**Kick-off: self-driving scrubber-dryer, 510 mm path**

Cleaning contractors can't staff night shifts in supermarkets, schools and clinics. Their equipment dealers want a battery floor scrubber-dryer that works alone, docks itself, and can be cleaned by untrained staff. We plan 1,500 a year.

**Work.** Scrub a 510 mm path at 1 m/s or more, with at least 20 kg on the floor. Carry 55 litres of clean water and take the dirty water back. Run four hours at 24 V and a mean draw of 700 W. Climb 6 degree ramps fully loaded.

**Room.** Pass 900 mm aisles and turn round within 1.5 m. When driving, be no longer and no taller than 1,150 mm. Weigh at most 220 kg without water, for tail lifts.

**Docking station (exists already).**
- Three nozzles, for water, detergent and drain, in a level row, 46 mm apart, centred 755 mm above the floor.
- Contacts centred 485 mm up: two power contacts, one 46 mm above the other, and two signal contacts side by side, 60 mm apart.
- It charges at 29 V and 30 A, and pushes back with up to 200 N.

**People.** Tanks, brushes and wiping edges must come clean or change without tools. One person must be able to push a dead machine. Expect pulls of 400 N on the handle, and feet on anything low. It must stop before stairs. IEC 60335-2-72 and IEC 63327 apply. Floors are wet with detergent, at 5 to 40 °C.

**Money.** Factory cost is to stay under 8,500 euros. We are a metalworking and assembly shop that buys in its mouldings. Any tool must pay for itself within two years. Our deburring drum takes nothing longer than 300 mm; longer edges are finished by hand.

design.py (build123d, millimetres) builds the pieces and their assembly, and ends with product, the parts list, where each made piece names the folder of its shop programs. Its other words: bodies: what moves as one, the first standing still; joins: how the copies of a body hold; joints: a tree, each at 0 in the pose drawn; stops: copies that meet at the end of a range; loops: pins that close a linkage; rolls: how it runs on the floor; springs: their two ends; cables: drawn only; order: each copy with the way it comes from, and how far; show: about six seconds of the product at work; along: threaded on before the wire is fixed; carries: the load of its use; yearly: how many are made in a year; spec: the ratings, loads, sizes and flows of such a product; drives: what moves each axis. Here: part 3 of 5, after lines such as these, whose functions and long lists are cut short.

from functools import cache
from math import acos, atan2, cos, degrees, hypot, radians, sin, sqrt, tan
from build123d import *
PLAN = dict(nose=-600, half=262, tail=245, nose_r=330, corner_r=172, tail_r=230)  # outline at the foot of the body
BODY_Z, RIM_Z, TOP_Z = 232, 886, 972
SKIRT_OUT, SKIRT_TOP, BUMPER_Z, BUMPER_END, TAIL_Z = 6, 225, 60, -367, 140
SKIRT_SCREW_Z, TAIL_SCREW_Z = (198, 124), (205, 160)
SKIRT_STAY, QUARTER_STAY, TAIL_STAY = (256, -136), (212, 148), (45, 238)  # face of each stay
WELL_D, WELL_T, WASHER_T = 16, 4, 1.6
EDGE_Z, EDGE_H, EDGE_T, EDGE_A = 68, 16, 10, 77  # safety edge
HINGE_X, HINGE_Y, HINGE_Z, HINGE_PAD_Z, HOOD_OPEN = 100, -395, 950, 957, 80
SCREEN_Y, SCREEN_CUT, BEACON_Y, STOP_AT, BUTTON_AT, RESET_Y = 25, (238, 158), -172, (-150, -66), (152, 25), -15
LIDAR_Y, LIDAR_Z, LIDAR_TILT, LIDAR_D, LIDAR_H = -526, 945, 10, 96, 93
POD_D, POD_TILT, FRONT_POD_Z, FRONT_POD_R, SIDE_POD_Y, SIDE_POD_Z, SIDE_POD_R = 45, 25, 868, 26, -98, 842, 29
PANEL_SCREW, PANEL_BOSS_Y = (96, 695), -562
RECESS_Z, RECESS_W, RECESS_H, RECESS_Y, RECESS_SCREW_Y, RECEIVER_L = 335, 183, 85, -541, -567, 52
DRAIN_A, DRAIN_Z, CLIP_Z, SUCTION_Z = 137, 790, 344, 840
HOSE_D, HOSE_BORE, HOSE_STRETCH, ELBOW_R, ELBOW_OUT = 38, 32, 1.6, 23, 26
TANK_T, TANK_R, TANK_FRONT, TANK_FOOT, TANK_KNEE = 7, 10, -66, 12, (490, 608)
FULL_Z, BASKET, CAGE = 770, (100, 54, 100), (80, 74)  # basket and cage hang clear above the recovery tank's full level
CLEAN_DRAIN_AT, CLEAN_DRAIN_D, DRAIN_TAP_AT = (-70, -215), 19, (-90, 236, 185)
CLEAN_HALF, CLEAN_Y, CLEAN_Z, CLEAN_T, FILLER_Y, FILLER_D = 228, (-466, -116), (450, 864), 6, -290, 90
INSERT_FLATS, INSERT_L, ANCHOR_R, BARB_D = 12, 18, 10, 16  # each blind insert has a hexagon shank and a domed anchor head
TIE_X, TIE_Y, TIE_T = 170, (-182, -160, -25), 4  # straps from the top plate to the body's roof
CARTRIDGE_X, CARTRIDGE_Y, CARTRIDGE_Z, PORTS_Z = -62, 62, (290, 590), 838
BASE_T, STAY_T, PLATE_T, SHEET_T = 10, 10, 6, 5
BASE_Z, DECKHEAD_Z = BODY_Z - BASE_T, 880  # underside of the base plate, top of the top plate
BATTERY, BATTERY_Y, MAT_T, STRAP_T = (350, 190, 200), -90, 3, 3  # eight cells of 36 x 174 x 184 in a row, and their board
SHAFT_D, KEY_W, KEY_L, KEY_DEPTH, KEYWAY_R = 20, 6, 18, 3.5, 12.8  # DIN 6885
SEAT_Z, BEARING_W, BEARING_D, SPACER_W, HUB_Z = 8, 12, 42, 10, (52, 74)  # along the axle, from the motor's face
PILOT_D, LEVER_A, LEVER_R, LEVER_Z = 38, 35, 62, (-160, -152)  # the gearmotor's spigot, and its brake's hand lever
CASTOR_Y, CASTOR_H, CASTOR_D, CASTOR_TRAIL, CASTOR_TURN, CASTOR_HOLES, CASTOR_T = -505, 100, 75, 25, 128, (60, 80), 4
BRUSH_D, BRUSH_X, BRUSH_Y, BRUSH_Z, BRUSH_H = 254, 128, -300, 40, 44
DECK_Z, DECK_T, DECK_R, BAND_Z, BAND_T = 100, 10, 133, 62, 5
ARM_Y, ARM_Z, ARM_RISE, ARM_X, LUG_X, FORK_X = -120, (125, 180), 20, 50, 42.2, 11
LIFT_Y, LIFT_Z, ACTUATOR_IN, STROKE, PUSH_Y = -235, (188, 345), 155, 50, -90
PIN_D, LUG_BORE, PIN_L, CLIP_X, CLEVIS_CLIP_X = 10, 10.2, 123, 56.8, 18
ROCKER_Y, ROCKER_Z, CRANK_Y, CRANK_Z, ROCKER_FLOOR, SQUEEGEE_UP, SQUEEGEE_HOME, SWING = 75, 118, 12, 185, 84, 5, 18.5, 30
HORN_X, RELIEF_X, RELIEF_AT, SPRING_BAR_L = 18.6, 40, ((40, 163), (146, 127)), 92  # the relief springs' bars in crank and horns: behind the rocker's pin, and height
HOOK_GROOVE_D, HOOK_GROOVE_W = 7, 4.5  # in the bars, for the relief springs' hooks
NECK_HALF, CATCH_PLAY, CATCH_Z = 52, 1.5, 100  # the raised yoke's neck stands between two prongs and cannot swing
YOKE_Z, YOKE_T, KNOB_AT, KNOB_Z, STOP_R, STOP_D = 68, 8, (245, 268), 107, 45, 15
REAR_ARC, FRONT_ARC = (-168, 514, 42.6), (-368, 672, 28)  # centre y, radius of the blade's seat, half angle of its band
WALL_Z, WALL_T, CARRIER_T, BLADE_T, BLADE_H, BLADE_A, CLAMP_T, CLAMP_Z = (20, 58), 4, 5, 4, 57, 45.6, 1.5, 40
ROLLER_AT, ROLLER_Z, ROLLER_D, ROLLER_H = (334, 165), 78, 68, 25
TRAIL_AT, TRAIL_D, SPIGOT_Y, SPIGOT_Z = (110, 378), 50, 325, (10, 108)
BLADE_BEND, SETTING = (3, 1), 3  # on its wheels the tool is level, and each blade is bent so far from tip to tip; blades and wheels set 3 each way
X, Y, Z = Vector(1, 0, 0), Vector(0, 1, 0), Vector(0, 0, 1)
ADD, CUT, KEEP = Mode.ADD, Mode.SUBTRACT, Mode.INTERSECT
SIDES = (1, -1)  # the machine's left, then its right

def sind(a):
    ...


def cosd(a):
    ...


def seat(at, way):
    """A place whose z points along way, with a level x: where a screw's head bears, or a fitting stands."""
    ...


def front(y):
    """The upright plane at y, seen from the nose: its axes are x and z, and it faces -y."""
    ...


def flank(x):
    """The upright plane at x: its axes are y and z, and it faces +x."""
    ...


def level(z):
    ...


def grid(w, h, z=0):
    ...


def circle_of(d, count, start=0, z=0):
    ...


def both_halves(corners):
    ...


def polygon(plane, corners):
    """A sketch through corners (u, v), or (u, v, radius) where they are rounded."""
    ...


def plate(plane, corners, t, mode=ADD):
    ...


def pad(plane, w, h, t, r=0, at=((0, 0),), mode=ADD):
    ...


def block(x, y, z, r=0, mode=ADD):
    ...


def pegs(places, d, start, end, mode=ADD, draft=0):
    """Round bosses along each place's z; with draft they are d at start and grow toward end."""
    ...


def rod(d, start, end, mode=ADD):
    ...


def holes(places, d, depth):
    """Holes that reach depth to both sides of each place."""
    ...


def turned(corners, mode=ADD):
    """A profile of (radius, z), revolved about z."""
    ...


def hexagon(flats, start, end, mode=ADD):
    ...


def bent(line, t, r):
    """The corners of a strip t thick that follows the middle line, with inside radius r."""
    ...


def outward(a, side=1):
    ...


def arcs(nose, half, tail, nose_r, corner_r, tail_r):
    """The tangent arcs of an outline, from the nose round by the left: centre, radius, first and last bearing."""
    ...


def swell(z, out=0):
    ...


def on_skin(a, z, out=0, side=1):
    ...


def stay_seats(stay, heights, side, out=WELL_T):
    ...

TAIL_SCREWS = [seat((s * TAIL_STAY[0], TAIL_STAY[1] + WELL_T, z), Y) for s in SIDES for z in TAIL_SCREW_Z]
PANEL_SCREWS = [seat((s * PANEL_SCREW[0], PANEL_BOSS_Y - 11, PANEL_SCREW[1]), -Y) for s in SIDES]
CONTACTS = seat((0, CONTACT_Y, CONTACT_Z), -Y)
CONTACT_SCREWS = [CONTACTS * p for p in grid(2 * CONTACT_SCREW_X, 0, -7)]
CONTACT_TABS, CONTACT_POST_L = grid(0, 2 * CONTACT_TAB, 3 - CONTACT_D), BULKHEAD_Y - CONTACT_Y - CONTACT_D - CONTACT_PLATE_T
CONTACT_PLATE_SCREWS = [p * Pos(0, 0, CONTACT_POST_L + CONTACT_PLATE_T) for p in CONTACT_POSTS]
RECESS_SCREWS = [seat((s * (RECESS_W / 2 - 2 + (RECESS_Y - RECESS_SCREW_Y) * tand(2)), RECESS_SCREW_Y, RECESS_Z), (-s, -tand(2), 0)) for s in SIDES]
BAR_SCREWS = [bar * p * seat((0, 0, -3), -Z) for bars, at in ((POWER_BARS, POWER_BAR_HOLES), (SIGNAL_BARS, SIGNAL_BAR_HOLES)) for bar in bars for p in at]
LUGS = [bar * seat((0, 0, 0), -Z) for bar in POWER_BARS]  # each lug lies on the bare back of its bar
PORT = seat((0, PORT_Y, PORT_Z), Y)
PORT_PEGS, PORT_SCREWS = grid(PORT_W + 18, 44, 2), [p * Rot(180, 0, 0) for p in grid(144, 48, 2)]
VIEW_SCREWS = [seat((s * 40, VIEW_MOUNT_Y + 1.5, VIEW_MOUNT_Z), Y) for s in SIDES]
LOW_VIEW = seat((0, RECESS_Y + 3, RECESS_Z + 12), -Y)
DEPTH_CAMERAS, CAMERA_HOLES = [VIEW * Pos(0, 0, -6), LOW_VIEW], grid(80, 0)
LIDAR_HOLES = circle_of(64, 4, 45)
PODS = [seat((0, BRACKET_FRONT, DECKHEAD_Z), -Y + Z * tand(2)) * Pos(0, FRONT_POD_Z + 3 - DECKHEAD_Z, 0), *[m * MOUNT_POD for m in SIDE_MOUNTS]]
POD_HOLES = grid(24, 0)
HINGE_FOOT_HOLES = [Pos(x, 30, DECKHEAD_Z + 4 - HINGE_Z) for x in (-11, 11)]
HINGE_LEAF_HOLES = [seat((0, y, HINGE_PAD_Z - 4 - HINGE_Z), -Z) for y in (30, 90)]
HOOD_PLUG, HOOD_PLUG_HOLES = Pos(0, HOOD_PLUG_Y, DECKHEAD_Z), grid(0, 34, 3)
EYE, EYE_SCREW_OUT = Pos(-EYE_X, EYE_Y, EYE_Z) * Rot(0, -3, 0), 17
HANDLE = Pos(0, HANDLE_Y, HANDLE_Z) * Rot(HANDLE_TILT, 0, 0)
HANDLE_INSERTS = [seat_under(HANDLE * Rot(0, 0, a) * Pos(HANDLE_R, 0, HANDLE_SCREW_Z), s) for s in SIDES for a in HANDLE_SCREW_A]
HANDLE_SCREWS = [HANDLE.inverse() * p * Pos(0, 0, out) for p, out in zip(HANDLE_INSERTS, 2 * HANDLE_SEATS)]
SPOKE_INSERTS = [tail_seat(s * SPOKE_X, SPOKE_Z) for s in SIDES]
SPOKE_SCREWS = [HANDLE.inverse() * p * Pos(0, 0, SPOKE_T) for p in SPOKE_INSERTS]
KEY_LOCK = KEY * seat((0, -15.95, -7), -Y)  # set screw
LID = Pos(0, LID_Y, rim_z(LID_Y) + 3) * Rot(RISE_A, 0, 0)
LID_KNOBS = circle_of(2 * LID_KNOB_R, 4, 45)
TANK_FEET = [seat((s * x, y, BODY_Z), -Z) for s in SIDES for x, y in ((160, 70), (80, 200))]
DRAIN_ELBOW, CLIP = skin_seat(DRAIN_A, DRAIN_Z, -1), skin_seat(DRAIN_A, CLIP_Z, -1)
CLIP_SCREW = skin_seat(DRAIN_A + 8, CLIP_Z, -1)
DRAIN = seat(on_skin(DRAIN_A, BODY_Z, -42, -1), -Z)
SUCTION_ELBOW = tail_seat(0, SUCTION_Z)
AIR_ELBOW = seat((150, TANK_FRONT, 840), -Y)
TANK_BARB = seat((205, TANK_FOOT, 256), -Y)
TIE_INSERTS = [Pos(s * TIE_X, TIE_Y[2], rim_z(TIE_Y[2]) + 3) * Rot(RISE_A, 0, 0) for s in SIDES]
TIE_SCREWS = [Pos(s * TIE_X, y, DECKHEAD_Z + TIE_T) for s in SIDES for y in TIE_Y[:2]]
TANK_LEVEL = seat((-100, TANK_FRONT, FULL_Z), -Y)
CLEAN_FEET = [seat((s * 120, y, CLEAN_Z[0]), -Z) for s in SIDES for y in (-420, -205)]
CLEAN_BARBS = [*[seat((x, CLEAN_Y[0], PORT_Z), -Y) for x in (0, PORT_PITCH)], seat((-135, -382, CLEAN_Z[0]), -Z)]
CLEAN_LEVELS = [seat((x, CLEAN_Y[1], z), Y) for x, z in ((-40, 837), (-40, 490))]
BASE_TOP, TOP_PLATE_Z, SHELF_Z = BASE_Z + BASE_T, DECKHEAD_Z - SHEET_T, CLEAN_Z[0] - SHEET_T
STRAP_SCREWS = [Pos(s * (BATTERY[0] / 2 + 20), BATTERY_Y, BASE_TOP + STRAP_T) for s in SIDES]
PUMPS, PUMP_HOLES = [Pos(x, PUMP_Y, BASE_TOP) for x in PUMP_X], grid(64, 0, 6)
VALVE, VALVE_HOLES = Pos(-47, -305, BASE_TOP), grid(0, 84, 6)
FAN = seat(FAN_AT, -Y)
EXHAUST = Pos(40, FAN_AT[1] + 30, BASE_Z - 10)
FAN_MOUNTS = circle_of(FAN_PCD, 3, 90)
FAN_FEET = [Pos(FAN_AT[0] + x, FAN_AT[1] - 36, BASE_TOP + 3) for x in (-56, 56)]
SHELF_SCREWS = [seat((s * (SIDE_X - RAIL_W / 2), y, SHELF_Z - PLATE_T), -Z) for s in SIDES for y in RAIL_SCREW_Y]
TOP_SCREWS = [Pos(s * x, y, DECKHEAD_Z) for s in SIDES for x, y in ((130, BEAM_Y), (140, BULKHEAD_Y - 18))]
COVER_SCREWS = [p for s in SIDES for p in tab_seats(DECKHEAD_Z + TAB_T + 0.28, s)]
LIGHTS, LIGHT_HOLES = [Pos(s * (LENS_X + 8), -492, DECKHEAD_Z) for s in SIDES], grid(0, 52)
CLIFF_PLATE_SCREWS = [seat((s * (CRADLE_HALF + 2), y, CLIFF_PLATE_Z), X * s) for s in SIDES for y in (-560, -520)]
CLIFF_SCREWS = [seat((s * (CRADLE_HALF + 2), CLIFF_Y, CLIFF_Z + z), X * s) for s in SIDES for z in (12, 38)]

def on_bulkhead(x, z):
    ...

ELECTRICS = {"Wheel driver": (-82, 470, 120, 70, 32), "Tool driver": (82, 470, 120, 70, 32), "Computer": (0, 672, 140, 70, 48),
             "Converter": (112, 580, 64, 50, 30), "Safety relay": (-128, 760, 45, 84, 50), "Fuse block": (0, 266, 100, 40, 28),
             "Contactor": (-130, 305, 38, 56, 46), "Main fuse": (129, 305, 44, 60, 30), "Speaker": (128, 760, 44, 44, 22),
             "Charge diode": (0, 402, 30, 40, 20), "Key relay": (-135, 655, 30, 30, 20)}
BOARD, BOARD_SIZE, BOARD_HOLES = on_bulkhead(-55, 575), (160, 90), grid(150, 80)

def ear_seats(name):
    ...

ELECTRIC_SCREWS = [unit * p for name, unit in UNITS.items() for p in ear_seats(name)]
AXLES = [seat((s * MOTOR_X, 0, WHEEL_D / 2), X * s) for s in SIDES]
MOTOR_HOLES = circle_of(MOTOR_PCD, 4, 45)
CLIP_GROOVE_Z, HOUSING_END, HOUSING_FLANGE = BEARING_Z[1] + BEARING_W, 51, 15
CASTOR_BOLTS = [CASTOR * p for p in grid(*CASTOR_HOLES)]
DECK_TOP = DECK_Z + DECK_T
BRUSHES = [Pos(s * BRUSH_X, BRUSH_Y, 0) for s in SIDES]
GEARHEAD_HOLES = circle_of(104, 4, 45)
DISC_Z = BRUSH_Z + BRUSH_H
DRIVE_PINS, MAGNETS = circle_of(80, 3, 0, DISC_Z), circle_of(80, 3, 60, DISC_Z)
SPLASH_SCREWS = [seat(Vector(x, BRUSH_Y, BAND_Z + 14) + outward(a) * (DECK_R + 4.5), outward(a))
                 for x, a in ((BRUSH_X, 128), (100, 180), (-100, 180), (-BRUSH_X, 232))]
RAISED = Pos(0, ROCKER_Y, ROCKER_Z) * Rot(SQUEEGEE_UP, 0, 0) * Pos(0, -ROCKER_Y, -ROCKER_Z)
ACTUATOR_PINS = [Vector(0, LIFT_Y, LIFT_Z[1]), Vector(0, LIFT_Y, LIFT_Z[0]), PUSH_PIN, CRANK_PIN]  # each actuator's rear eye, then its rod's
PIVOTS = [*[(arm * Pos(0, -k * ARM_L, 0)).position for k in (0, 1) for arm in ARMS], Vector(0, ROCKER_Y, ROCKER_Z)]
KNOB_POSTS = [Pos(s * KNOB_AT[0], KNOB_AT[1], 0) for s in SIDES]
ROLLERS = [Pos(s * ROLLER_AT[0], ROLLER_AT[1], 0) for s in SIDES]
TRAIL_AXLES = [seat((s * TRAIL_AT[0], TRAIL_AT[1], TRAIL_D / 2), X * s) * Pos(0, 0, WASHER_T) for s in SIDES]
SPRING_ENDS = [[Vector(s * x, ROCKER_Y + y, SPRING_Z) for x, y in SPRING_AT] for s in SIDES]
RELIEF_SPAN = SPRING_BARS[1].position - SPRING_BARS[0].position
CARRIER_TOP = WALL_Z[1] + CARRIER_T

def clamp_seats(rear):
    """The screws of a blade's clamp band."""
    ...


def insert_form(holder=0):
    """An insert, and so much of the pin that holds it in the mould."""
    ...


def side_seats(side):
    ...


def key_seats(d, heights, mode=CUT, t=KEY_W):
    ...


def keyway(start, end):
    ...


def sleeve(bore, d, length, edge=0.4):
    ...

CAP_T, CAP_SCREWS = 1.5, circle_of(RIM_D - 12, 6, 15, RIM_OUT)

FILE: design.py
def make_rocker_horn():
    """Two of them guide the crank, and reach back over the centring springs to the relief springs' rear bar."""
    floor, (y, z) = ROCKER_FLOOR + PLATE_T, RELIEF_AT[1]
    with BuildPart() as horn:
        plate(flank(0), [(-16, floor), (40, floor), (40, ROCKER_Z + 11, 8), (y + 12, z - 13, 11), (y + 12, z + 11, 11), (20, ROCKER_Z + 35, 15), (-16, ROCKER_Z + 14, 10)], PLATE_T)
        holes([seat((0, 0, ROCKER_Z), X)], PIN_D + 2, 10)
        holes([seat((0, y, z), X)], PIN_D + 0.3, 10)
    return horn.part


def make_spring_bar():
    with BuildPart() as bar:
        rod(PIN_D, -SPRING_BAR_L / 2, SPRING_BAR_L / 2)
        chamfer(bar.edges().filter_by(GeomType.CIRCLE), 0.8)
        for s in SIDES:  # grooves for the hooks
            low, high = s * RELIEF_X - HOOK_GROOVE_W / 2, s * RELIEF_X + HOOK_GROOVE_W / 2
            turned([(HOOK_GROOVE_D / 2, low), (PIN_D, low), (PIN_D, high), (HOOK_GROOVE_D / 2, high)], CUT)
    return bar.part


# About 9 N/mm and 170 N each: they carry the raised tool. Under a foot it sinks onto its wheels, and spares the actuator.
RELIEF_WIRE, RELIEF_D, RELIEF_COILS, RELIEF_FREE = 4, 29, 16, 83
RELIEF_L = RELIEF_SPAN.length - PIN_D


def make_relief_spring():
    return sleeve(RELIEF_D - 2 * RELIEF_WIRE, RELIEF_D, RELIEF_L, 0)


def make_yoke():
    low, high, (x, y) = YOKE_Z + YOKE_T / 2, KNOB_Z + YOKE_T / 2, KNOB_AT
    plan = [(30, ROCKER_Y - 20, 12), (76, ROCKER_Y + 42, 30), (NECK_HALF, 190), (NECK_HALF, y - 20, 12), (150, y - 14), (x + 22, y - 14, 8), (x + 22, y + 22, 8)]
    with BuildPart() as yoke:
        plate(front(y + 30), bent(both_halves([(x + 25, high), (x - 42, high), (x - 42 - high + low, low)]), YOKE_T, YOKE_T), y)
        plate(level(YOKE_Z - 1), both_halves(plan), 60, KEEP)
        holes([Pos(0, ROCKER_Y, low)], 28.3, 5)
        with BuildSketch(level(YOKE_Z)):  # the swing stop runs in this slot
            SlotArc(CenterArc((0, ROCKER_Y), STOP_R, 90 - SWING + 0.6, 2 * SWING - 1.2), STOP_D + 1)
        extrude(amount=YOKE_T, dir=Z, mode=CUT)
        holes([Pos(b.X, b.Y, low) for _, b in SPRING_ENDS], 5, 5)
        pad(level(KNOB_Z), 8.6, 68.6, YOKE_T, 99, [(s * x, y + 30) for s in SIDES], CUT)  # open to the rear: the tool breaks away
    return yoke.part


SWING_HUB = (18, 28, 37.8)


def make_swing_hub():
    return sleeve(*SWING_HUB, 0.5)


SPRING_WIRE, SPRING_D, SPRING_COILS, SPRING_FREE = 2, 16, 30, 74  # 1.7 N/mm and 38 N each: they bring the lifted tool back between the prongs of its catch
SPRING_L = (SPRING_ENDS[0][1] - SPRING_ENDS[0][0]).length - 5


def make_centring_spring():
    return sleeve(SPRING_D - 2 * SPRING_WIRE, SPRING_D, SPRING_L, 0)


def make_squeegee_carrier():
    (rear_y, rear_r, rear_a), (front_y, front_r, _) = REAR_ARC, FRONT_ARC
    tip, root = Vector(0, rear_y) + outward(180 - rear_a) * (rear_r + 4), Vector(0, front_y) + outward(154) * (front_r - 4)
    x, y = ROLLER_AT
    ear = [(tip.X, tip.Y), (x + 14, y - 8), (x + 4, y - 14), (x - 10, y - 11), (root.X, root.Y)]
    with BuildPart() as carrier:
        with BuildSketch(level(WALL_Z[1])):
            with BuildLine():
                for end, middle in ((tip, rear_y + rear_r + 4), (root, front_y + front_r - 4)):
                    ThreePointArc((end.X, end.Y), (0, middle), (-end.X, end.Y))
                for s in SIDES:
                    Polyline(*[(s * u, v) for u, v in ear])
            make_face()
        extrude(amount=CARRIER_T, dir=Z)
        holes([Pos(0, SPIGOT_Y, CARRIER_TOP)], HOSE_BORE + 0.3, 6)
        holes([p * Pos(0, 0, CARRIER_TOP) for p in KNOB_POSTS + ROLLERS], 10.3, 6)
    return carrier.part


def bow(y, r, t, half_angle, z):
    """An upright strip, rolled about (0, y) from radius r to r + t."""
    start = Plane((0, y, 0), x_dir=outward(180 - half_angle), z_dir=outward(90 - half_angle))
    revolve(polygon(start, [(r, z[0]), (r + t, z[0]), (r + t, z[1]), (r, z[1])]), Axis((0, y, 0), Z), 2 * half_angle)


def meeting_angle(out):
    """The half angle at which a strip behind the front blade's seat runs into the rear wall, and closes the chamber."""
    apart, r, wall = REAR_ARC[0] - FRONT_ARC[0], FRONT_ARC[1] + out, REAR_ARC[1] - WALL_T
    return degrees(acos((r * r + apart * apart - wall * wall) / (2 * r * apart)))

def squeegee_strip(rear, out, t, z, hole, half_angle=None, slot=0):
    """A wall, blade or band, which begins out from the blade's seat."""
    (y, r, a), way = (REAR_ARC, 1) if rear else (FRONT_ARC, -1)
    with BuildPart() as strip:
        bow(y, r + way * out, way * t, half_angle or a, z)
        if slot:
            for p in clamp_seats(rear):
                pad(Plane(p).offset(-12), hole, hole + 2 * slot, 12, 99, mode=CUT)
        else:
            holes(clamp_seats(rear), hole, 12)
    return strip.part


def make_rear_wall():
    return squeegee_strip(True, -WALL_T, WALL_T, WALL_Z, 4)


def make_front_wall():
    return squeegee_strip(False, -WALL_T, WALL_T, WALL_Z, 4, meeting_angle(WALL_T))


def make_rear_blade():
    return squeegee_strip(True, 0, BLADE_T, (-BLADE_BEND[0], BLADE_H - 4), 6, BLADE_A, SETTING)


def make_front_blade():
    with BuildPart() as blade:
        add(squeegee_strip(False, 0, BLADE_T, (-BLADE_BEND[1], BLADE_H - 2), 6, meeting_angle(0), SETTING))
        for a in range(160, 201, 8):  # notches let water and air in
            pad(Plane(seat(Vector(0, FRONT_ARC[0]) + outward(a) * (FRONT_ARC[1] - 8), outward(a))), 8, 20, 12, mode=CUT)
    return blade.part


def make_rear_band():
    return squeegee_strip(True, BLADE_T, CLAMP_T, (24, BLADE_H - 3), 5.5)


def make_front_band():
    return squeegee_strip(False, BLADE_T, CLAMP_T, (22, BLADE_H), 5.5)


def make_hose_spigot():
    """It reaches down between the blades, so that all the air sweeps the floor."""
    return sleeve(HOSE_BORE - 3, HOSE_BORE, SPIGOT_Z[1] - SPIGOT_Z[0], 0)


KNOB_POST_PROFILE = [(0, WALL_Z[1]), (5, WALL_Z[1]), (5, CARRIER_TOP), (12, CARRIER_TOP), (12, CARRIER_TOP + 14), (10, CARRIER_TOP + 16),
                     (10, KNOB_Z - 1), (9, KNOB_Z), (0, KNOB_Z)]
STUD_Z = ROLLER_Z + ROLLER_H + 0.4
ROLLER_STUD_PROFILE = [(0, WALL_Z[1]), (5, WALL_Z[1]), (5, CARRIER_TOP), (10, CARRIER_TOP), (10, ROLLER_Z), (5, ROLLER_Z), (5, STUD_Z - 0.4), (4.6, STUD_Z), (3, STUD_Z),
                       (3, STUD_Z + 19), (2.3, STUD_Z + 20), (0, STUD_Z + 20)]


def make_knob_post():
    with BuildPart() as post:
        turned(KNOB_POST_PROFILE)
        turned([(0, KNOB_Z), (4, KNOB_Z), (4, KNOB_Z - 19), (3.4, KNOB_Z - 19), (3.4, KNOB_Z - 23), (0, KNOB_Z - 24.2)], CUT)
    return post.part


def make_roller_stud():
    with BuildPart() as stud:
        turned(ROLLER_STUD_PROFILE)
    return stud.part


def make_trail_arm():
    y, z = TRAIL_AT[1], TRAIL_D / 2
    with BuildPart() as arm:
        plate(flank(0), [(305, CARRIER_TOP), (350, CARRIER_TOP, 5), (y - 9, z - 12, 8), (y + 14, z - 12, 8), (y - 4, CARRIER_TOP + 20, 20), (305, CARRIER_TOP + 14, 5)], PLATE_T)
        pad(flank(0), 6.4, 6.4 + 2 * SETTING, PLATE_T, 99, [(y, z)], CUT)
    return arm.part


# ==== Boards
def make_controller_board():
    with BuildPart() as board:
        pad(level(0), *BOARD_SIZE, 1.6)
        holes(BOARD_HOLES, 3.2, 3)
    return board.part


LIGHT_SIZE = (24, 62)


def make_light_board():
    with BuildPart() as board:
        pad(level(0), *LIGHT_SIZE, 1.6)
        holes(LIGHT_HOLES, 3.2, 3)
    return board.part


# ==== Standard parts
def screw(name):
    """A screw of the standard that its name gives; the head bears on z = 0."""
    kind, size = name.split()
    d, length = (float(v) for v in size.lstrip("M").split("x"))
    tip = [(0, -length), (d / 2 - 0.5, -length), (d / 2, 0.5 - length)]
    if kind == "ISO4762":
        r, top = {3: 5.5, 4: 7, 5: 8.5, 6: 10, 8: 13}[d] / 2, d
        head = [(d / 2, 0), (r, 0), (r, 0.9 * d), (r - 0.1 * d, d)]
    elif kind == "ISO7380":
        r, top = {3: 5.7, 4: 7.6, 5: 9.5, 6: 10.5, 8: 14}[d] / 2, 0.55 * d
        head = [(d / 2, 0), (r, 0), (r, 0.3 * top), (0.5 * r, top)]
    elif kind == "ISO4026":
        top, head = 0, [(d / 2, 0)]
    elif kind == "ISO10642":
        top, head = 0, [(d / 2, -0.62 * d), (1.12 * d, 0)]
    else:
        top, tip = 0.83 * d, [(0, -length), (0.1 * d, -length), (d / 2, 0.8 * d - length)]
        head = [(d / 2, 0), (0.95 * d, 0), (0.95 * d, 0.48 * d), (0.63 * d, top)]
    with BuildPart() as part:
        turned([*tip, *head, (0, top)])
        hexagon((0.8 if kind == "ISO4762" else 0.62) * d, top - 0.36 * d, top, CUT)
    return part.part


def lock_nut(d):
    flats, high, top = {4: (7, 3.2, 5), 6: (10, 5.2, 7), 8: (13, 6.8, 9.2), 12: (18, 10.8, 14.4)}[d]
    with BuildPart() as nut:
        hexagon(flats, 0, high)
        turned([(0, high), (0.47 * flats, high), (0.4 * flats, top), (0, top)])
        rod(d, 0, top, CUT)
    return nut.part


def make_kingpin_nut():
    with BuildPart() as nut:
        hexagon(19, 0, 10)
        Hole(6)
    return nut.part


def ring(bore, d, length):
    return sleeve(bore, d, length, 0)


def revolved(corners):
    with BuildPart() as part:
        turned(corners)
    return part.part


def stepped(*steps, bore=0):
    """A round part from (diameter, start, end) steps."""
    with BuildPart() as part:
        for step in steps:
            rod(*step)
        if bore:
            Hole(bore / 2)
    return part.part


def flanged_bush(bore, length):
    return stepped((bore + 2, 1 - length, 0), (bore + 8, 0, 1), bore=bore + 0.04)


def shoulder_screw(d, length, thread, thread_l, head, head_h):
    with BuildPart() as part:
        add(stepped((thread, -thread_l, 0), (d - 0.02, 0, length), (head, length, length + head_h)))
        hexagon(d / 2, length + head_h * 0.4, length + head_h, CUT)
    return part.part


def make_e_clip():
    with BuildPart() as clip:
        add(ring(8, 16, 1))
        block((0, 9), (-3.4, 3.4), (0, 1), mode=CUT)
    return clip.part


def make_circlip():
    with BuildPart() as clip:
        add(ring(37, 44.5, 1.75))
        block((0, 30), (-4, 4), (0, 2), mode=CUT)
    return clip.part


def make_key():
    with BuildPart() as key:
        key_seats(SHAFT_D, [0], ADD)
    return key.part


def standoff(thread, flats, length, stud, depth=None):
    with BuildPart() as post:
        hexagon(flats, 0, length)
        rod(thread, -stud, 0)
        rod(thread, length - (depth or stud), length, CUT)
    return post.part


def star_knob(d, thread, stud, lobes, hub_h):
    with BuildPart() as knob:
        with BuildSketch(level(hub_h)) as star:
            Circle(d / 2)
            with PolarLocations(d * 0.58, lobes):
                Circle(d * 0.19, mode=CUT)
            fillet(star.vertices(), d * 0.06)
        extrude(amount=d * 0.42)
        chamfer(knob.edges().group_by(Axis.Z)[-1], 1)
        rod(d * 0.6, 0, hub_h + d * 0.42 + 1.5)
        hexagon(d * 0.65, 0, hub_h)
        rod(thread, -stud, 0)
    return knob.part


def make_spring_anchor():
    with BuildPart() as anchor:
        hexagon(8, 0, 4)
        rod(5, -5, 33)
        rod(9, 33, 35)
    return anchor.part


# ==== Bought drives
def make_wheel_reducer():
    with BuildPart() as case:
        pad(level(-14), 84, 84, 14, 10)
        rod(82, -68, -14)
        turned([(14, 0), (PILOT_D / 2 - 0.02, 0), (PILOT_D / 2 - 0.02, PLATE_T - 0.5), (PILOT_D / 2 - 0.5, PLATE_T), (14, PLATE_T)])
        rod(34.2, -34, 0, CUT)
        rod(40.2, -34, -29.9, CUT)
        holes(MOTOR_HOLES, 8, 17)
    return case.part


def make_wheel_reducer_output():
    with BuildPart() as carrier:
        rod(34, -34, -1)
        rod(40, -34, -30)
        rod(SHAFT_D + 0.03, -28, 0, CUT)
        keyway(-28, 0)
    return carrier.part


def make_wheel_motor():
    with BuildPart() as motor:
        pad(level(-138), 80, 80, 70, 14)
        block((-14, 14), (39, 52), (-130, -100), 3)  # plug
    return motor.part


def make_brush_gearhead():
    with BuildPart() as case:
        pad(level(DECK_TOP), 92, 92, 66, 8)
        rod(44, DECK_Z + 1, DECK_TOP)
        rod(25.2, DECK_Z, DECK_TOP + 40, CUT)
        pegs(GEARHEAD_HOLES, 6, DECK_TOP, DECK_TOP + 14, CUT)
    return case.part


def make_brush_motor():
    z = DECK_TOP + 66
    with BuildPart() as motor:
        pad(level(z), 92, 92, 10, 8)
        turned([(0, z), (44, z), (44, z + 66, 5), (0, z + 66)])
        block((-14, 14), (-10, 10), (z + 66, z + 78), 3)  # plug
    return motor.part


def make_brush_shaft():
    end = DISC_Z - 11.5
    with BuildPart() as shaft:
        rod(SHAFT_D - 0.02, end, DISC_Z + 14)
        rod(25, DISC_Z + 14, DECK_TOP + 40)
        key_seats(SHAFT_D, [DISC_Z + 2])
        rod(6, end, end + 18, CUT)
    return shaft.part


def make_brush_disc():
    with BuildPart() as disc:
        turned([(20.2, DISC_Z - 14), (119, DISC_Z - 14), (119, DISC_Z, 4), (21.5, DISC_Z), (20.2, DISC_Z - 2)])
        turned([(68, DISC_Z), (76, DISC_Z - 7), (95, DISC_Z - 7), (95, DISC_Z)], CUT)  # gutter under the nozzle
        holes(DRIVE_PINS, 8.6, 10)
        holes(circle_of(168, 10, 0, DISC_Z), 20, 20)
        turned([(28, DISC_Z - 2), (52, DISC_Z - 2), (52, DISC_Z), (28, DISC_Z)], CUT)
    return disc.part


def make_brush_keeper():
    with BuildPart() as keeper:
        turned([(28, DISC_Z - 2), (52, DISC_Z - 2), (52, DISC_Z), (28, DISC_Z)])
        holes(DRIVE_PINS, 8.6, 10)
    return keeper.part


def make_brush_bristles():
    top = DISC_Z - 14
    with BuildPart() as bristles:
        turned([(96, top), (112, top), (121, BRUSH_Z), (100, BRUSH_Z)])
        turned([(45, top), (97, top), (97, top - 1), (72, top - 1), (76, BRUSH_Z), (45, BRUSH_Z)])
        pegs([p * Rot(0, -17, 0) for p in circle_of(226, 56, 0, top)], 9, 3, -35, draft=1.5)
        holes(circle_of(168, 10, 0, top), 20, 2)
        rod(BRUSH_D + 4, BRUSH_Z, top, KEEP)
    return bristles.part


def make_actuator_housing():
    with BuildPart() as housing:
        pad(level(14), 82, 44, 30, 99, [(19, 0)])
        block((-10, 10), (-10, 10), (0, 14))
        pegs([seat((0, 0, 0), X)], 20, -10, 10)
        holes([seat((0, 0, 0), X)], 10.2, 12)
        rod(33, 44, 136)
        rod(36, 122, 136)
        rod(20.2, 44, 137, CUT)
    return housing.part


def make_actuator_rod():
    with BuildPart() as ram:
        rod(20, 44, ACTUATOR_IN + 10)
        chamfer(ram.edges().group_by(Axis.Z)[-1], 2)
        holes([seat((0, 0, ACTUATOR_IN), X)], 10.2, 12)
    return ram.part


def make_castor_plate():
    with BuildPart() as top:
        pad(level(-CASTOR_T), 80, 100, CASTOR_T, 8)
        holes(grid(*CASTOR_HOLES), 9, 5)
        rod(56, -7.5, -CASTOR_T)
        rod(12, -16, -CASTOR_T)
        rod(18, -18, -15.1)
    return top.part


def make_castor_fork():
    z = CASTOR_D / 2 - CASTOR_H
    ends = [seat((-CASTOR_TRAIL, 0, z), Y * s) for s in SIDES]
    with BuildPart() as fork:
        plate(flank(-50), bent([(-19.5, z - 20), (-19.5, -13.5), (19.5, -13.5), (19.5, z - 20)], 3, 3), 80)
        plate(front(30), [(25, -12), (22, -24), (-CASTOR_TRAIL + 5, z - 17, 16), (-CASTOR_TRAIL - 22, z - 13, 14), (-25, -12)], 60, KEEP)
        rod(60, -12, -7.5)
        rod(12.2, -16, 0, CUT)
        pegs(ends, 8, 0, 30)
        for end in ends:
            plate(Plane(end).offset(21), [(7.5 * cosd(a), 7.5 * sind(a)) for a in range(0, 360, 60)], 6.5)
    return fork.part


def plain_wheel(d, w, bore, hub, edge):
    half = [(bore / 2, hub / 2), (bore / 2 + 5, hub / 2), (bore / 2 + 6, w / 2 - 2.5), (0.33 * d, w / 2 - 2.5), (0.36 * d, w / 2), (d / 2, w / 2, edge)]
    return revolved(half + [(c[0], -c[1], *c[2:]) for c in reversed(half)])


def make_guard_roller():
    with BuildPart() as roller:
        add(plain_wheel(ROLLER_D, ROLLER_H, 10.2, ROLLER_H, 3))
        add(stepped((40, -ROLLER_H / 2, ROLLER_H / 2), bore=35))
    return roller.part


# ==== Bought water and air parts
def pipe(points, r):
    """A line through the points, with bends of radius r."""
    with BuildLine() as path:
        FilletPolyline(*points, radius=r)
    return Wire(path.edges())


def swept(path, d, bore):
    with BuildSketch(Plane(path @ 0, z_dir=path % 0)) as section:
        Circle(d / 2)
        Circle(bore / 2, mode=CUT)
    sweep(section.sketch, path)


ELBOW_BEAD = [(HOSE_D / 2 + 0.5, -17), (HOSE_D / 2 - 0.5, -15), (HOSE_D / 2 - 0.5, -14), (HOSE_D / 2 + 0.5, -11)]  # ramps both ways
SNAP_FINGERS = 6


def make_hose_elbow():
    down = seat((0, -ELBOW_OUT, ELBOW_OUT), -Y)
    with BuildPart() as elbow:
        swept(pipe([(0, 0, -26), (0, 0, ELBOW_OUT), down.position], ELBOW_R), HOSE_D, HOSE_BORE - 4)
        rod(HOSE_D + 6, 0, 2)
        pegs([down], HOSE_BORE, 0, 24)
        rod(HOSE_BORE - 4, -1, 2.5, CUT)
        pegs([down], HOSE_BORE - 4, -1, 24, CUT)
        turned(ELBOW_BEAD, CUT)
    return elbow.part


def make_drain_hose():
    top, clip = ((p * Pos(0, y, ELBOW_OUT)).position for p, y in ((DRAIN_ELBOW, -ELBOW_OUT), (CLIP, -20)))
    path = pipe([top, clip, on_skin(DRAIN_A, 165, 45, -1), DRAIN.position - Z * (BODY_Z - 165), DRAIN.position - Z * 2], 38)
    ribs = [s for s in range(52, int(path.length) - 34, 10) if abs(s - (top - clip).length + 18) > 12]
    with BuildPart() as hose:
        swept(path, HOSE_D - 3, HOSE_BORE - HOSE_STRETCH)
        with Locations(*[seat(path @ (s / path.length), path % (s / path.length)) for s in ribs]):
            add(revolved([(16.6, -2.6), (HOSE_D / 2 + 1, -1.2), (HOSE_D / 2 + 1, 1.2), (16.6, 2.6)]))
        with Locations(seat(top, clip - top)):
            add(sleeve(HOSE_BORE + 1, HOSE_D + 3, 44, 1))
        tap = top + (clip - top).normalized() * 35  # a quarter-turn tap keeps the cuff shut until it is over the gully
        pegs([seat(tap, clip - top)], HOSE_BORE + 2, -1, 1)
        pegs([seat(tap, outward(160))], 10, 16, 26)
        pad(Plane(seat(tap, outward(160))).offset(25), 30, 6, 9, 99)
        with Locations(DRAIN * Pos(0, 0, 2)):
            add(sleeve(HOSE_BORE + 1, HOSE_D, 23))
    return hose.part


def make_hose_clamp():
    with BuildPart() as clamp:
        add(ring(HOSE_D, HOSE_D + 1.4, 9))
        block((HOSE_D / 2, HOSE_D / 2 + 9), (-7, 7), (0, 9), 2)
        pegs([seat((HOSE_D / 2 + 5, 0, 4.5), Y)], 7, -9, 16)
    return clamp.part


def make_hose_clip():
    foot = CLIP.inverse() * CLIP_SCREW
    with BuildPart() as clip:
        pegs([seat((0, 0, ELBOW_OUT), Y)], HOSE_D + 3, -7, 7)
        plate(front(7), [(6, 0.3), (-16, 0.3), (foot.position.X + 6, foot.position.Z + 2.2), (foot.position.X + 6, foot.position.Z + 4.8), (-16, 3.3), (-6, 9), (6, 9)], 14)
        pegs([foot], 16, 1, 4)
        pegs([seat((0, 0, ELBOW_OUT), (0.45, 0, 0.9))], 11, 18, 29)  # latch
        holes([seat((0, 0, ELBOW_OUT), Y)], HOSE_D - 3, 10)
        holes([foot], 6.6, 8)
    return clip.part


def make_air_hose():
    top, inlet = (AIR_ELBOW * Pos(0, -ELBOW_OUT, ELBOW_OUT)).position, (FAN * Pos(0, 0, -60)).position
    x = BATTERY[0] / 2 + 27
    with BuildPart() as hose:
        swept(pipe([top, top - Z * 100, (x, top.Y, 540), (x, top.Y, inlet.Z), (x, -185, inlet.Z), inlet + Y * 48, inlet], 60), HOSE_D, HOSE_BORE - HOSE_STRETCH)
    return hose.part


def snap_collar():
    """Opens a basket to its elbow inside the tank; the tips of its fingers snap into the elbow's groove."""
    rod(HOSE_D, -45, -10, CUT)
    turned(ELBOW_BEAD)
    for a in range(0, 180, 360 // SNAP_FINGERS):
        pad(Plane(Rot(0, 0, a)).offset(-25), 50, 2, 15, mode=CUT)


def make_debris_basket():
    """The jet strikes its hooded far wall. Water falls through the floor; air turns back, and leaves by the top and by the side away from the fan's intake."""
    (w, h, length), slots = BASKET, range(-41, -112, -10)
    with BuildPart() as basket:
        rod(HOSE_D + 5, -26, -10)
        pad(level(-26), w, h, -length, 5)
        pad(level(-28), w - 4, h - 4, 4 - length, 3, mode=CUT)
        block((5 - w / 2, w / 2 - 5), (0, h), (-26 - length / 2, -28), mode=CUT)
        pad(front(0), w - 16, 6, h, at=[(0, z) for z in slots], mode=CUT)
        pad(flank(0), h - 14, 6, w, at=[(0, z) for z in slots], mode=CUT)
        snap_collar()
    return basket.part


def make_float_cage():
    """A splash shield, shut all round, that draws its air from under the roof; rising water comes in through the floor and lifts the float."""
    d, depth = CAGE
    down = seat((0, 24, -d / 2 - 26), -Y)
    with BuildPart() as cup:
        rod(HOSE_D + 5, -40, -10)
        pegs([down], d, 0, depth)
        pegs([down], d - 4, 0, depth - 2, CUT)
        holes([down * p for p in circle_of(d / 2, 4, 0, depth)], 6, 3)
        snap_collar()
    return cup.part


FAN_OUTLET = seat((0, 46, -30), -X)


def make_fan():
    with BuildPart() as fan:
        turned([(0, -84), (16, -84), (16, -60), (72, -60, 10), (72, 0, 3), (44, 0), (44, 78, 8), (0, 78)])
        pegs([FAN_OUTLET], 40, 0, 70)
        pegs([FAN_OUTLET], HOSE_BORE, 70, 92)
        rod(28, -84, -20, CUT)
        rod(128, -48, -14, CUT)
        pegs([FAN_OUTLET], 28, 0, 92, CUT)
        holes(FAN_MOUNTS, 4, 11)
    return fan.part


def make_exhaust_hose():
    """Leads the fan's damp air out under the base plate."""
    start = (FAN * FAN_OUTLET * Pos(0, 0, 70)).position
    with BuildPart() as hose:
        swept(pipe([start, (EXHAUST.position.X, start.Y, start.Z), EXHAUST.position], 22), HOSE_D, HOSE_BORE - HOSE_STRETCH)
    return hose.part


def nipples(places, start=0, d=12):
    pegs(places, d, start, start + 16)
    pegs(places, d - 4, 0, start + 16, CUT)


PUMP_PORTS = [Pos(x, 32, 56) for x in (-15, 15)]
VALVE_PORTS = [Pos(0, y, 26) for y in (26, 0, -26)]  # inlet, left and right outlet
TAP_PORT, SMALL_ELBOW_END = seat((0, 0, 44), Y), seat((0, -34, 22), -Y)
FLOOR_ELBOW_PORT, DRAIN_SPOUT = seat((0, 0, -16), Y), seat((0, 0, 25), -Y)


def make_pump():
    with BuildPart() as pump:
        block((-38, 38), (-10, 10), (0, 6), 4)
        pegs([seat((0, 0, 28), Y)], 48, -46, 16)
        block((-26, 26), (16, 48), (2, 56), 6)
        nipples(PUMP_PORTS)
        holes(PUMP_HOLES, 5.5, 8)
    return pump.part


def make_water_valve():
    with BuildPart() as valve:
        block((-14, 14), (-49, 49), (0, 6), 5)
        block((-14, 14), (-36, 36), (6, 26), 3)
        pegs([seat((0, 0, 16), X)], 26, 10, 27)  # coil
        nipples(VALVE_PORTS[:1])
        nipples(VALVE_PORTS[1:], d=10)
        holes(VALVE_HOLES, 5.5, 8)
    return valve.part


def make_small_elbow():
    with BuildPart() as elbow:
        swept(pipe([(0, 0, -50), (0, 0, 22), SMALL_ELBOW_END.position], 12), 12, 9)
        add(stepped((BARB_D, -8, 0), (22, 0, 3), bore=9))
    return elbow.part


def make_overflow_elbow():
    """Its inner pipe is shut at the end and slotted along its top, so that it takes water only above the full switch."""
    with BuildPart() as elbow:
        add(make_small_elbow())
        rod(11, -50, -47)
        block((-2.5, 2.5), (0, 7), (-44, -14), mode=CUT)
    return elbow.part


def make_filter():
    """It stands in the recovery tank clear of the sludge, and lifts out through the lid by its own pipe."""
    back, (low, high) = TANK_FRONT - CARTRIDGE_Y, CARTRIDGE_Z
    upright = seat((0, -PORTS_Z, back), Y)
    with BuildPart() as cartridge:
        swept(pipe([(0, 0, -34), (0, 0, back), (0, high - PORTS_Z, back)], 25), 18, 11.96)
        pegs([upright], 76, low, high)
        pegs([upright], 14, BODY_Z + TANK_T, low)
        pegs([upright], 11.96, low + 10, high, CUT)
    return cartridge.part


def make_filter_rest():
    """A fork that keeps the filter's foot from swinging with the water."""
    reach = TANK_FOOT - CARTRIDGE_Y
    with BuildPart() as rest:
        add(stepped((28, reach - 10, -8), (HOSE_D, -8, 0), (HOSE_D + 6, 0, 3)))
        pad(front(20), 14.4, 34.4, 40, 99, [(0, reach - 10)], CUT)
    return rest.part


def make_outlet_tap():
    with BuildPart() as tap:
        add(stepped((BARB_D, -12, 0), (30, 0, 54)))
        pegs([TAP_PORT], 16, 0, 19)
        nipples([TAP_PORT], 19)
        rod(10, -12, 48, CUT)
        block((-4, 4), (14, 22), (10, 30))  # lever
    return tap.part


def make_nozzle():
    """Its orifice takes 0.05 to 1.2 bar at 0.1 to 0.5 l/min, far more than either hose, so both brushes get alike; its check valve keeps the hose full."""
    with BuildPart() as nozzle:
        add(stepped((12, -10, 0), (17, 0, 5), (10, 5, 20), bore=1))
        rod(7, -8, 20, CUT)
    return nozzle.part


def make_floor_elbow():
    with BuildPart() as elbow:
        add(stepped((24, -28, 17), (32, -3, 0), (CLEAN_DRAIN_D, 17, 40)))
        pegs([FLOOR_ELBOW_PORT], CLEAN_DRAIN_D, 0, 40)
        rod(CLEAN_DRAIN_D - 3, -25, 40, CUT)
        pegs([FLOOR_ELBOW_PORT], CLEAN_DRAIN_D - 4, 0, 40, CUT)
    return elbow.part


def make_drain_tap():
    with BuildPart() as tap:
        add(stepped((CLEAN_DRAIN_D, -36, -14), (24, -14, 0), (32, 0, 3), (28, 3, 38)))
        pegs([DRAIN_SPOUT], CLEAN_DRAIN_D, 0, 26)
        pegs([DRAIN_SPOUT], 10, 0, -20)
        pad(Plane(DRAIN_SPOUT).offset(-20), 44, 8, -10, 99)  # lever
        rod(CLEAN_DRAIN_D - 3, -36, 34, CUT)
        pegs([DRAIN_SPOUT], CLEAN_DRAIN_D - 4, 0, 26, CUT)
    return tap.part


# ==== Bought electrics
BATTERY_POLES = [seat((x, BATTERY_Y - BATTERY[1] / 2, BASE_TOP + 150), -Y) for x in (90, 130, 50)]


def make_battery():
    with BuildPart() as battery:
        pad(level(BASE_TOP + MAT_T), *BATTERY, 8, [(0, BATTERY_Y)])
        pegs(BATTERY_POLES, 20, 0, 12)
    return battery.part


def cased(name):
    _, _, w, h, d = ELECTRICS[name]
    with BuildPart() as unit:
        pad(level(0), w, h, d, 3)
        pad(level(0), w + 26, 56 if w >= 120 else 14, 3, 3)
        if name == "Computer":  # none of its sockets looks up
            pad(level(8), w - 8, h, 12, at=[(0, -6)])
            pad(level(10), w + 12, 30, 28)
        else:
            pad(level(8), w - 8, h + 12, 38 if name == "Safety relay" else 12)
        if w >= 120:
            pad(level(d - 9), 5, h, 9, at=[(x, 0) for x in range(-48, 49, 8)], mode=CUT)  # fins
        holes(ear_seats(name), 4.5, 4)
    return unit.part


def make_lidar_base():
    r = LIDAR_D / 2
    grooves = [corner for z in range(4, 16, 3) for corner in ((r, z), (r - 0.6, z + 0.5), (r, z + 1))]
    with BuildPart() as base:
        turned([(0, -10), (8, -10), (8, 0), (r, 0, 1), *grooves, (r, 18), (0, 18)])
        holes(LIDAR_HOLES, 4, 10)
    return base.part


def make_lidar_cap():
    with BuildPart() as cap:
        add(sleeve(0, LIDAR_D, 9, 1))
        rod(LIDAR_D - 6, 8.5, 9, CUT)
    return cap.part


def make_depth_camera():
    with BuildPart() as camera:
        pad(level(-11), 88, 16, 11, 99)
        pegs([Pos(x, 0, 0) for x in (-24, -6, 6, 24)], 8, -1, 0, CUT)
        holes(CAMERA_HOLES, 3, 12)
    return camera.part


def make_pod_camera():
    """Its slanted foot has a pilot and two threads; its nose centres the pod."""
    with BuildPart() as camera:
        add(Rot(POD_TILT, 0, 0) * stepped((22, -8, 26.5), (14.9, 26.5, 28.5)))
        split(bisect_by=Plane.XY)
        pad(level(0), 32, 8, 7, 99)
        rod(13.8, -3, 0)
        holes(POD_HOLES, 3, 6.5)
    return camera.part


def make_cliff_sensor():
    with BuildPart() as sensor:
        block((-28, 0), (-12, 12), (0, 50), 2)
        pegs([Pos(-14, 0, 0)], 14, 0, 2, CUT)
        holes([seat((0, 0, z), X) for z in (12, 38)], 4, 10)
    return sensor.part


def edge_strip(section, first, last):
    """A section of (out, z), run round the bumper between two bearings."""
    for centre, r, start, end in [(c, r, a, b) for c, r, a, b in arcs(**PLAN) if min(b, last) > max(a, first)]:
        start, end = max(start, first), min(end, last)
        plane = Plane(centre, x_dir=outward(start), z_dir=outward(start - 90))
        revolve(polygon(plane, [(r + swell(c[1], SKIRT_OUT) + c[0], *c[1:]) for c in section]), Axis(centre, Z), end - start)


def make_safety_edge():
    low, high = EDGE_Z - EDGE_H / 2, EDGE_Z + EDGE_H / 2
    with BuildPart() as edge:
        edge_strip([(0, low), (EDGE_T, low, 7), (EDGE_T, high, 7), (0, high)], -EDGE_A, EDGE_A)
        for first in (EDGE_A, -EDGE_A - 3.5):  # end caps
            edge_strip([(0, low - 1.5), (EDGE_T + 2, low - 1.5, 2), (EDGE_T + 2, high + 1.5, 2), (0, high + 1.5)], first, first + 3.5)
    return edge.part


def make_screen():
    with BuildPart() as screen:
        pad(level(0), SCREEN_CUT[0] + 16, SCREEN_CUT[1] + 16, 3, 10)
        pad(level(-22), SCREEN_CUT[0] - 1, SCREEN_CUT[1] - 1, 22, 5)
        pad(level(2.5), 217, 136, 1, mode=CUT)
    return screen.part


def make_beacon_base():
    return revolved([(0, -18), (11, -18), (11, 0), (30, 0), (30, 1.5), (26, 5), (0, 5)])


def make_beacon_lens():
    ribs = [corner for z in range(8, 38, 6) for corner in ((24.5 - z / 16, z), (24.1 - z / 16, z + 3))]
    with BuildPart() as lens:
        turned([(0, 5), (24.3, 5), *ribs, (21.6, 46, 4), (0, 47)])
        pegs([p * Rot(0, -3.5, 0) for p in circle_of(49, 16, 5, 7)], 3, 0, 42, CUT)  # flutes
    return lens.part


def make_isolator():
    with BuildPart() as switch:
        turned([(0, -40), (12, -40), (12, 0), (27, 0), (27, 12, 4), (0, 12)])
        block((-6, 6), (-24, 24), (12, 22), 4)
    return switch.part


def make_key_switch():
    with BuildPart() as switch:
        rod(11.9, -12, 3)
        block((-1, 1), (-3, 3), (3, 5))
        pad(flank(-2), 16, 10, 4, 3, [(0, 9)])
    return switch.part


def make_upward_sensor():
    with BuildPart() as sensor:
        turned([(0, -12), (8, -12), (8, 0), (17, 0), (15, 9), (18, 12), (18, 18, 2), (12, 18), (11, 16), (0, 16)])
        pad(level(0), 14, 48, 4, 99)
        pegs(grid(0, 40, 4), 5.5, 0, 2, draft=-25)  # heads of the screws that close its case
    return sensor.part


def make_sonar():
    return revolved([(0, -24), (9, -24), (9, 0), (10.5, 0), (10.5, 2.5, 0.8), (8.5, 2.5), (5, -2), (0, -2)])


def make_dock_receiver():
    with BuildPart() as receiver:
        plate(front(8), both_halves([(9, 0), (9, RECEIVER_L, 7)]), 16)
        chamfer(receiver.edges().group_by(Axis.Z)[0], 1.2)
    return receiver.part


def make_tie_mount():
    with BuildPart() as mount:
        pad(level(0), 10, 16, 11, 2)
        rod(2.3, 0, 7.5, CUT)
        block((-5, 5), (-2.5, 2.5), (8.2, 9.7), mode=CUT)
    return mount.part


def make_hood_socket():
    with BuildPart() as socket:
        pad(level(0), 54, 22, 18, 3)
        pad(level(0), 14, 44, 3, 3)
        pad(level(8), 48, 16, 10, 2, mode=CUT)
        holes(HOOD_PLUG_HOLES, 4.5, 4)
    return socket.part


def make_hood_plug():
    with BuildPart() as plug:
        pad(level(8), 48, 16, 10, 2)
        pad(level(18), 54, 22, 12, 3)
    return plug.part


def make_wheel_brake():
    return stepped((76, -166, -138))


def make_brake_lever():
    """A stirrup that lifts the brake's armature when its eye is drawn away from the motor."""
    with BuildPart() as lever:
        rod(84, *LEVER_Z)
        block((-42, 42), (-5, 42), LEVER_Z, mode=KEEP)
        block((-6, 6), (30, LEVER_R + 6), LEVER_Z, 4)
        rod(76, *LEVER_Z, CUT)
    return lever.part


def make_release_knob():
    return revolved([(0, 6), (4, 6), (4, 16), (15, 22, 1), (15, 28, 3), (0, 28)])


def make_wheel_encoder():
    return stepped((58, -184, -166))


def make_clevis_pin():
    groove = CLEVIS_CLIP_X
    return stepped((18, -FORK_X - PLATE_T - 4, -FORK_X - PLATE_T), (PIN_D - 0.04, -FORK_X - PLATE_T, groove), (8, groove, groove + 1.05), (PIN_D - 0.04, groove + 1.05, groove + 5))


def make_lip_seal():
    return revolved([(12.5, 0), (14, 0), (15, 4), (19, 4), (19, 0), (BEARING_D / 2, 0), (BEARING_D / 2, 7), (13.2, 7)])


def grommet(panel, d=40):
    return stepped((1.1 * d, -2.5, 0), (d, 0, panel), (1.1 * d, panel, panel + 2.5), bore=0.85 * d)


def closed_insert(thread):
    with BuildPart() as insert:
        add(insert_form())
        chamfer(insert.edges().group_by(Axis.Z)[-1], 0.4)
        rod(thread, 2 - INSERT_L, 0, CUT)
    return insert.part


def make_filler_collar():
    """A funnel whose brim lies on the top plate, so that what is spilt runs into the tank."""
    r, brim = FILLER_D / 2, DECKHEAD_Z - CLEAN_Z[1]
    return revolved([(r + 0.5, -10), (r + 0.5, 0), (r + 9, 0), (69, brim), (78, brim), (78, brim + 12), (75, brim + 12), (75, brim + 3), (68, brim + 3), (r + 8, 3), (r - 4.8, 3), (r - 4.8, -10)])


def make_filler_strainer():
    r = FILLER_D / 2 - 3.8
    with BuildPart() as basket:
        turned([(0, -100), (r - 4, -100), (r, -12), (r, 3), (r + 5, 3), (r + 5, 5), (r - 2, 5), (r - 2, -12), (r - 6, -98), (0, -98)])
        for a in range(0, 180, 45):
            pad(Plane(Rot(0, 0, a)).offset(-92), FILLER_D, 14, 72, mode=CUT)
    return basket.part


def make_filler_cap():
    r = FILLER_D / 2 - 5.5
    return revolved([(0, 24), (r - 3, 24), (r - 3, -7), (r, -7), (r, 5), (r + 7, 5), (r + 7, 27, 3), (0, 27)])


def make_hinge_foot():
    floor = DECKHEAD_Z - HINGE_Z
    with BuildPart() as foot:
        plate(flank(-18), [(-9, floor), (38, floor), (38, floor + 4), (9, floor + 4, 6), (9, 9, 8), (-9, 9, 8)], 36)
        plate(flank(-10.2), [(-20, floor + 4), (30, floor + 4), (30, 20), (-20, 20)], 20.4, CUT)
        pegs([seat((0, 0, 0), X)], 8, -18, 18)
        pad(Plane(Rot(HOOD_OPEN, 0, 0) * seat((0, -17, -4), -Z)), 36, 10, 4)  # stop
        holes(HINGE_FOOT_HOLES, 5.5, 5)
    return foot.part


def make_hinge_leaf():
    top = HINGE_PAD_Z - HINGE_Z
    with BuildPart() as leaf:
        plate(flank(-10), [(-20, -4), (0, -4), (0, top - 4), (98, top - 4), (98, top), (0, top), (-20, 1)], 20)
        pegs([seat((0, 0, 0), X)], 18, -10, 10)
        holes([seat((0, 0, 0), X)], 8.04, 12)
        holes(HINGE_LEAF_HOLES, 4.5, 5)
    return leaf.part


def make_stop_head():
    return revolved([(0, 7), (9, 7), (9, 11), (15, 13), (15, 19, 2), (0, 20)])


def make_cable_lug():
    barrel = [Pos(10, 0, 0)]
    with BuildPart() as lug:
        pad(level(0), 19, 10, 1, 99, [(4.5, 0)])
        pegs(barrel, 6.5, 0, 16)
        Hole(5.3 / 2)
    return lug.part


def make_charge_socket():
    with BuildPart() as socket:
        turned([(0, -26), (12, -26), (12, 0), (20, 0), (20, 20, 2), (15, 20), (15, 17), (0, 17)])
        pegs(circle_of(15, 4, 45, 17), 6, 0, -12, CUT)
    return socket.part


# ==== Where the copies stand
def lugs(x, y=0):
    """Two plates, with their inner faces x from the middle."""
    return [Pos(x, y, 0), Pos(-x - PLATE_T, y, 0)]


def within(units, places):
    return [unit * p for unit in units for p in places]


def lifted(places, *heights):
    return within(places, [Pos(0, 0, z) for z in heights])


def reversed_at(places, z=0):
    return within(places, [seat((0, 0, z), -Z)])


HALF_TURNS = [Rot(0, 0, 0), Rot(0, 0, 180)]
ACROSS = [seat((0, 0, 0), X * s) for s in SIDES]
PIVOT_ENDS = within([Pos(p) for p in PIVOTS], ACROSS)
BUSHES, PIVOT_CLIPS = reversed_at(PIVOT_ENDS, ARM_X), lifted(PIVOT_ENDS, CLIP_X)
CRANK_BUSHES = lifted(PIVOT_ENDS[-2:], FORK_X + PLATE_T)

CLEVIS_PINS = [seat(p, X) for p in ACTUATOR_PINS]
CLEVIS_CLIPS = lifted(CLEVIS_PINS, CLEVIS_CLIP_X)
SKIRT_STAYS, QUARTER_STAYS = ([Pos(s * x, y, 0) * turn for s, turn in zip(SIDES, HALF_TURNS)] for x, y in (SKIRT_STAY, QUARTER_STAY))
TAIL_STAYS = [Pos(s * TAIL_STAY[0], TAIL_STAY[1], 0) * Rot(0, 0, 90) for s in SIDES]
SWING_CATCHES = within([Pos(0, TAIL_STAY[1] - STAY_T / 2, 0)], HALF_TURNS)
KINGPIN, KINGPIN_L = RAISED * Pos(0, ROCKER_Y, ROCKER_FLOOR), 40
SWING_STOP = KINGPIN * Pos(0, STOP_R, PLATE_T - 11)
ANCHORS = [RAISED * Pos(ends[k].X, ends[k].Y, z) for k, z in enumerate((ROCKER_FLOOR + PLATE_T, YOKE_Z + YOKE_T)) for ends in SPRING_ENDS]
KNOBS = lifted(within([RAISED], KNOB_POSTS), KNOB_Z + YOKE_T)
ROLLER_AXES, TRAIL_AXES = within([RAISED], ROLLERS), within([RAISED], TRAIL_AXLES)
TRAIL_NUTS = reversed_at(TRAIL_AXES, -WASHER_T - PLATE_T)
BLADE_SCREWS = within([RAISED], clamp_seats(True) + clamp_seats(False))
ELBOWS, BARBS, LEVELS = [DRAIN_ELBOW, SUCTION_ELBOW, AIR_ELBOW], [TANK_BARB, CLEAN_BARBS[2]], [TANK_LEVEL, *CLEAN_LEVELS]
BODY_INSERTS = TANK_FEET + TIE_INSERTS
SMALL_INSERTS = [CLIP_SCREW * Pos(0, 0, 1), *within([LID], LID_KNOBS), *HANDLE_INSERTS, *SPOKE_INSERTS]
HANDLE_WASHERS = within([HANDLE], HANDLE_SCREWS + SPOKE_SCREWS)
TANK_WASHERS = lifted(TANK_FEET, BASE_T) + lifted(CLEAN_FEET, SHEET_T)
TIE_MOUNTS = reversed_at(RECESS_SCREWS, -3.1)
POD_AXES = within(PODS, [Rot(POD_TILT, 0, 0)])
STANDOFFS = within([BOARD], BOARD_HOLES) + within(LIGHTS, LIGHT_HOLES)
FAN_BUFFERS = within([FAN], FAN_MOUNTS)
HOSE_CLAMPS = [DRAIN * Pos(0, 0, 13), AIR_ELBOW * seat((0, -ELBOW_OUT - 8, ELBOW_OUT), -Y), FAN * Pos(0, 0, -77), FAN * FAN_OUTLET * Pos(0, 0, 77)]
SKIRT_SEATS = stay_seats(SKIRT_STAY, SKIRT_SCREW_Z, 1) + [p for s in SIDES for p in stay_seats(QUARTER_STAY, TAIL_SCREW_Z, s)] + TAIL_SCREWS
EYE_SEATS = stay_seats(SKIRT_STAY, SKIRT_SCREW_Z, -1, EYE_SCREW_OUT)

# Screws into metal on the wheels, castor, deck and squeegee, and the kingpin, are set with medium threadlocker.
SCREWS = {
    "Housing screw": ("ISO4762 M8x30", lifted(within(AXLES, MOTOR_HOLES), HOUSING_FLANGE)),
    "Wheel cap screw": ("ISO7380 M4x8", lifted(within(AXLES, CAP_SCREWS), CAP_T)),
    "Castor screw": ("ISO7380 M8x12", reversed_at(CASTOR_BOLTS, -CASTOR_T)),
    "Gearhead screw": ("ISO4762 M6x20", reversed_at(within(BRUSHES, GEARHEAD_HOLES), DECK_Z)),
    "Brush hub screw": ("ISO4762 M6x16", reversed_at(BRUSHES, DISC_Z - 13.5)),
    "Splash screw": ("ISO7380 M5x10", SPLASH_SCREWS),
    "Cliff plate screw": ("ISO7380 M5x8", CLIFF_PLATE_SCREWS),
    "Cliff sensor screw": ("ISO7380 M4x10", CLIFF_SCREWS),
    "Strap screw": ("ISO4762 M6x12", STRAP_SCREWS),
    "Pump screw": ("ISO4762 M5x12", within(PUMPS, PUMP_HOLES) + within([VALVE], VALVE_HOLES)),
    "Fan bracket screw": ("ISO4762 M6x12", FAN_FEET),
    "Clean tank screw": ("ISO4762 M8x20", lifted(TANK_WASHERS[4:], 2)),
    "Shelf screw": ("ISO4762 M5x12", lifted(SHELF_SCREWS, 2)),
    "Body screw": ("ISO4762 M8x25", lifted(TANK_WASHERS[:4], 2)),
    "Short handle screw": ("ISO7380 M6x20", lifted(HANDLE_WASHERS[0:4:2], WASHER_T)),
    "Long handle screw": ("ISO7380 M6x25", lifted(HANDLE_WASHERS[1:4:2], WASHER_T)),
    "Spoke screw": ("ISO7380 M6x25", lifted(HANDLE_WASHERS[4:], WASHER_T)),
    "Tie screw": ("ISO7380 M5x10", TIE_SCREWS),
    "Tie bolt": ("ISO7380 M8x16", lifted(TIE_INSERTS, TIE_T)),
    "Key set screw": ("ISO4026 M4x10", [HANDLE * KEY_LOCK]),
    "Hose clip screw": ("ISO7380 M6x12", lifted([CLIP_SCREW], 4)),
    "Unit screw": ("ISO4762 M4x8", ELECTRIC_SCREWS),
    "Board screw": ("ISO7380 M3x6", lifted(STANDOFFS, 9.6)),
    "Post screw": ("ISO7380 M4x12", [on_bulkhead(s * PANEL_SCREW[0], PANEL_SCREW[1]) * seat((0, 0, -SHEET_T), -Z) for s in SIDES]),
    "Top plate screw": ("ISO7380 M5x10", TOP_SCREWS),
    "Cover screw": ("ISO7380 M5x10", COVER_SCREWS),
    "Camera screw": ("ISO7380 M3x8", reversed_at(within(DEPTH_CAMERAS[:1], CAMERA_HOLES), -12.5) + lifted(within([LOW_VIEW], CAMERA_HOLES), 3)),
    "Camera bracket screw": ("TAPPING 3.5x9.5", VIEW_SCREWS),
    "Port screw": ("ISO10642 M4x10", within([PORT], PORT_SCREWS)),
    "Bar screw": ("ISO4762 M4x8", within([CONTACTS], BAR_SCREWS)),
    "Lug screw": ("ISO4762 M5x8", lifted(within([CONTACTS], LUGS), 2.2)),
    "Contact block screw": ("TAPPING 4.2x16", CONTACT_SCREWS),
    "Contact plate screw": ("ISO10642 M4x10", CONTACT_PLATE_SCREWS),
    "Contact tab screw": ("ISO7380 M4x8", within([CONTACTS], CONTACT_TABS)),
    "Recess screw": ("TAPPING 2.9x9.5", RECESS_SCREWS),
    "Hood socket screw": ("ISO4762 M4x8", within([HOOD_PLUG], HOOD_PLUG_HOLES)),
    "Panel screw": ("ISO7380 M4x20", PANEL_SCREWS),
    "Upper side screw": ("ISO7380 M4x20", [side_seats(s)[0] for s in SIDES]),
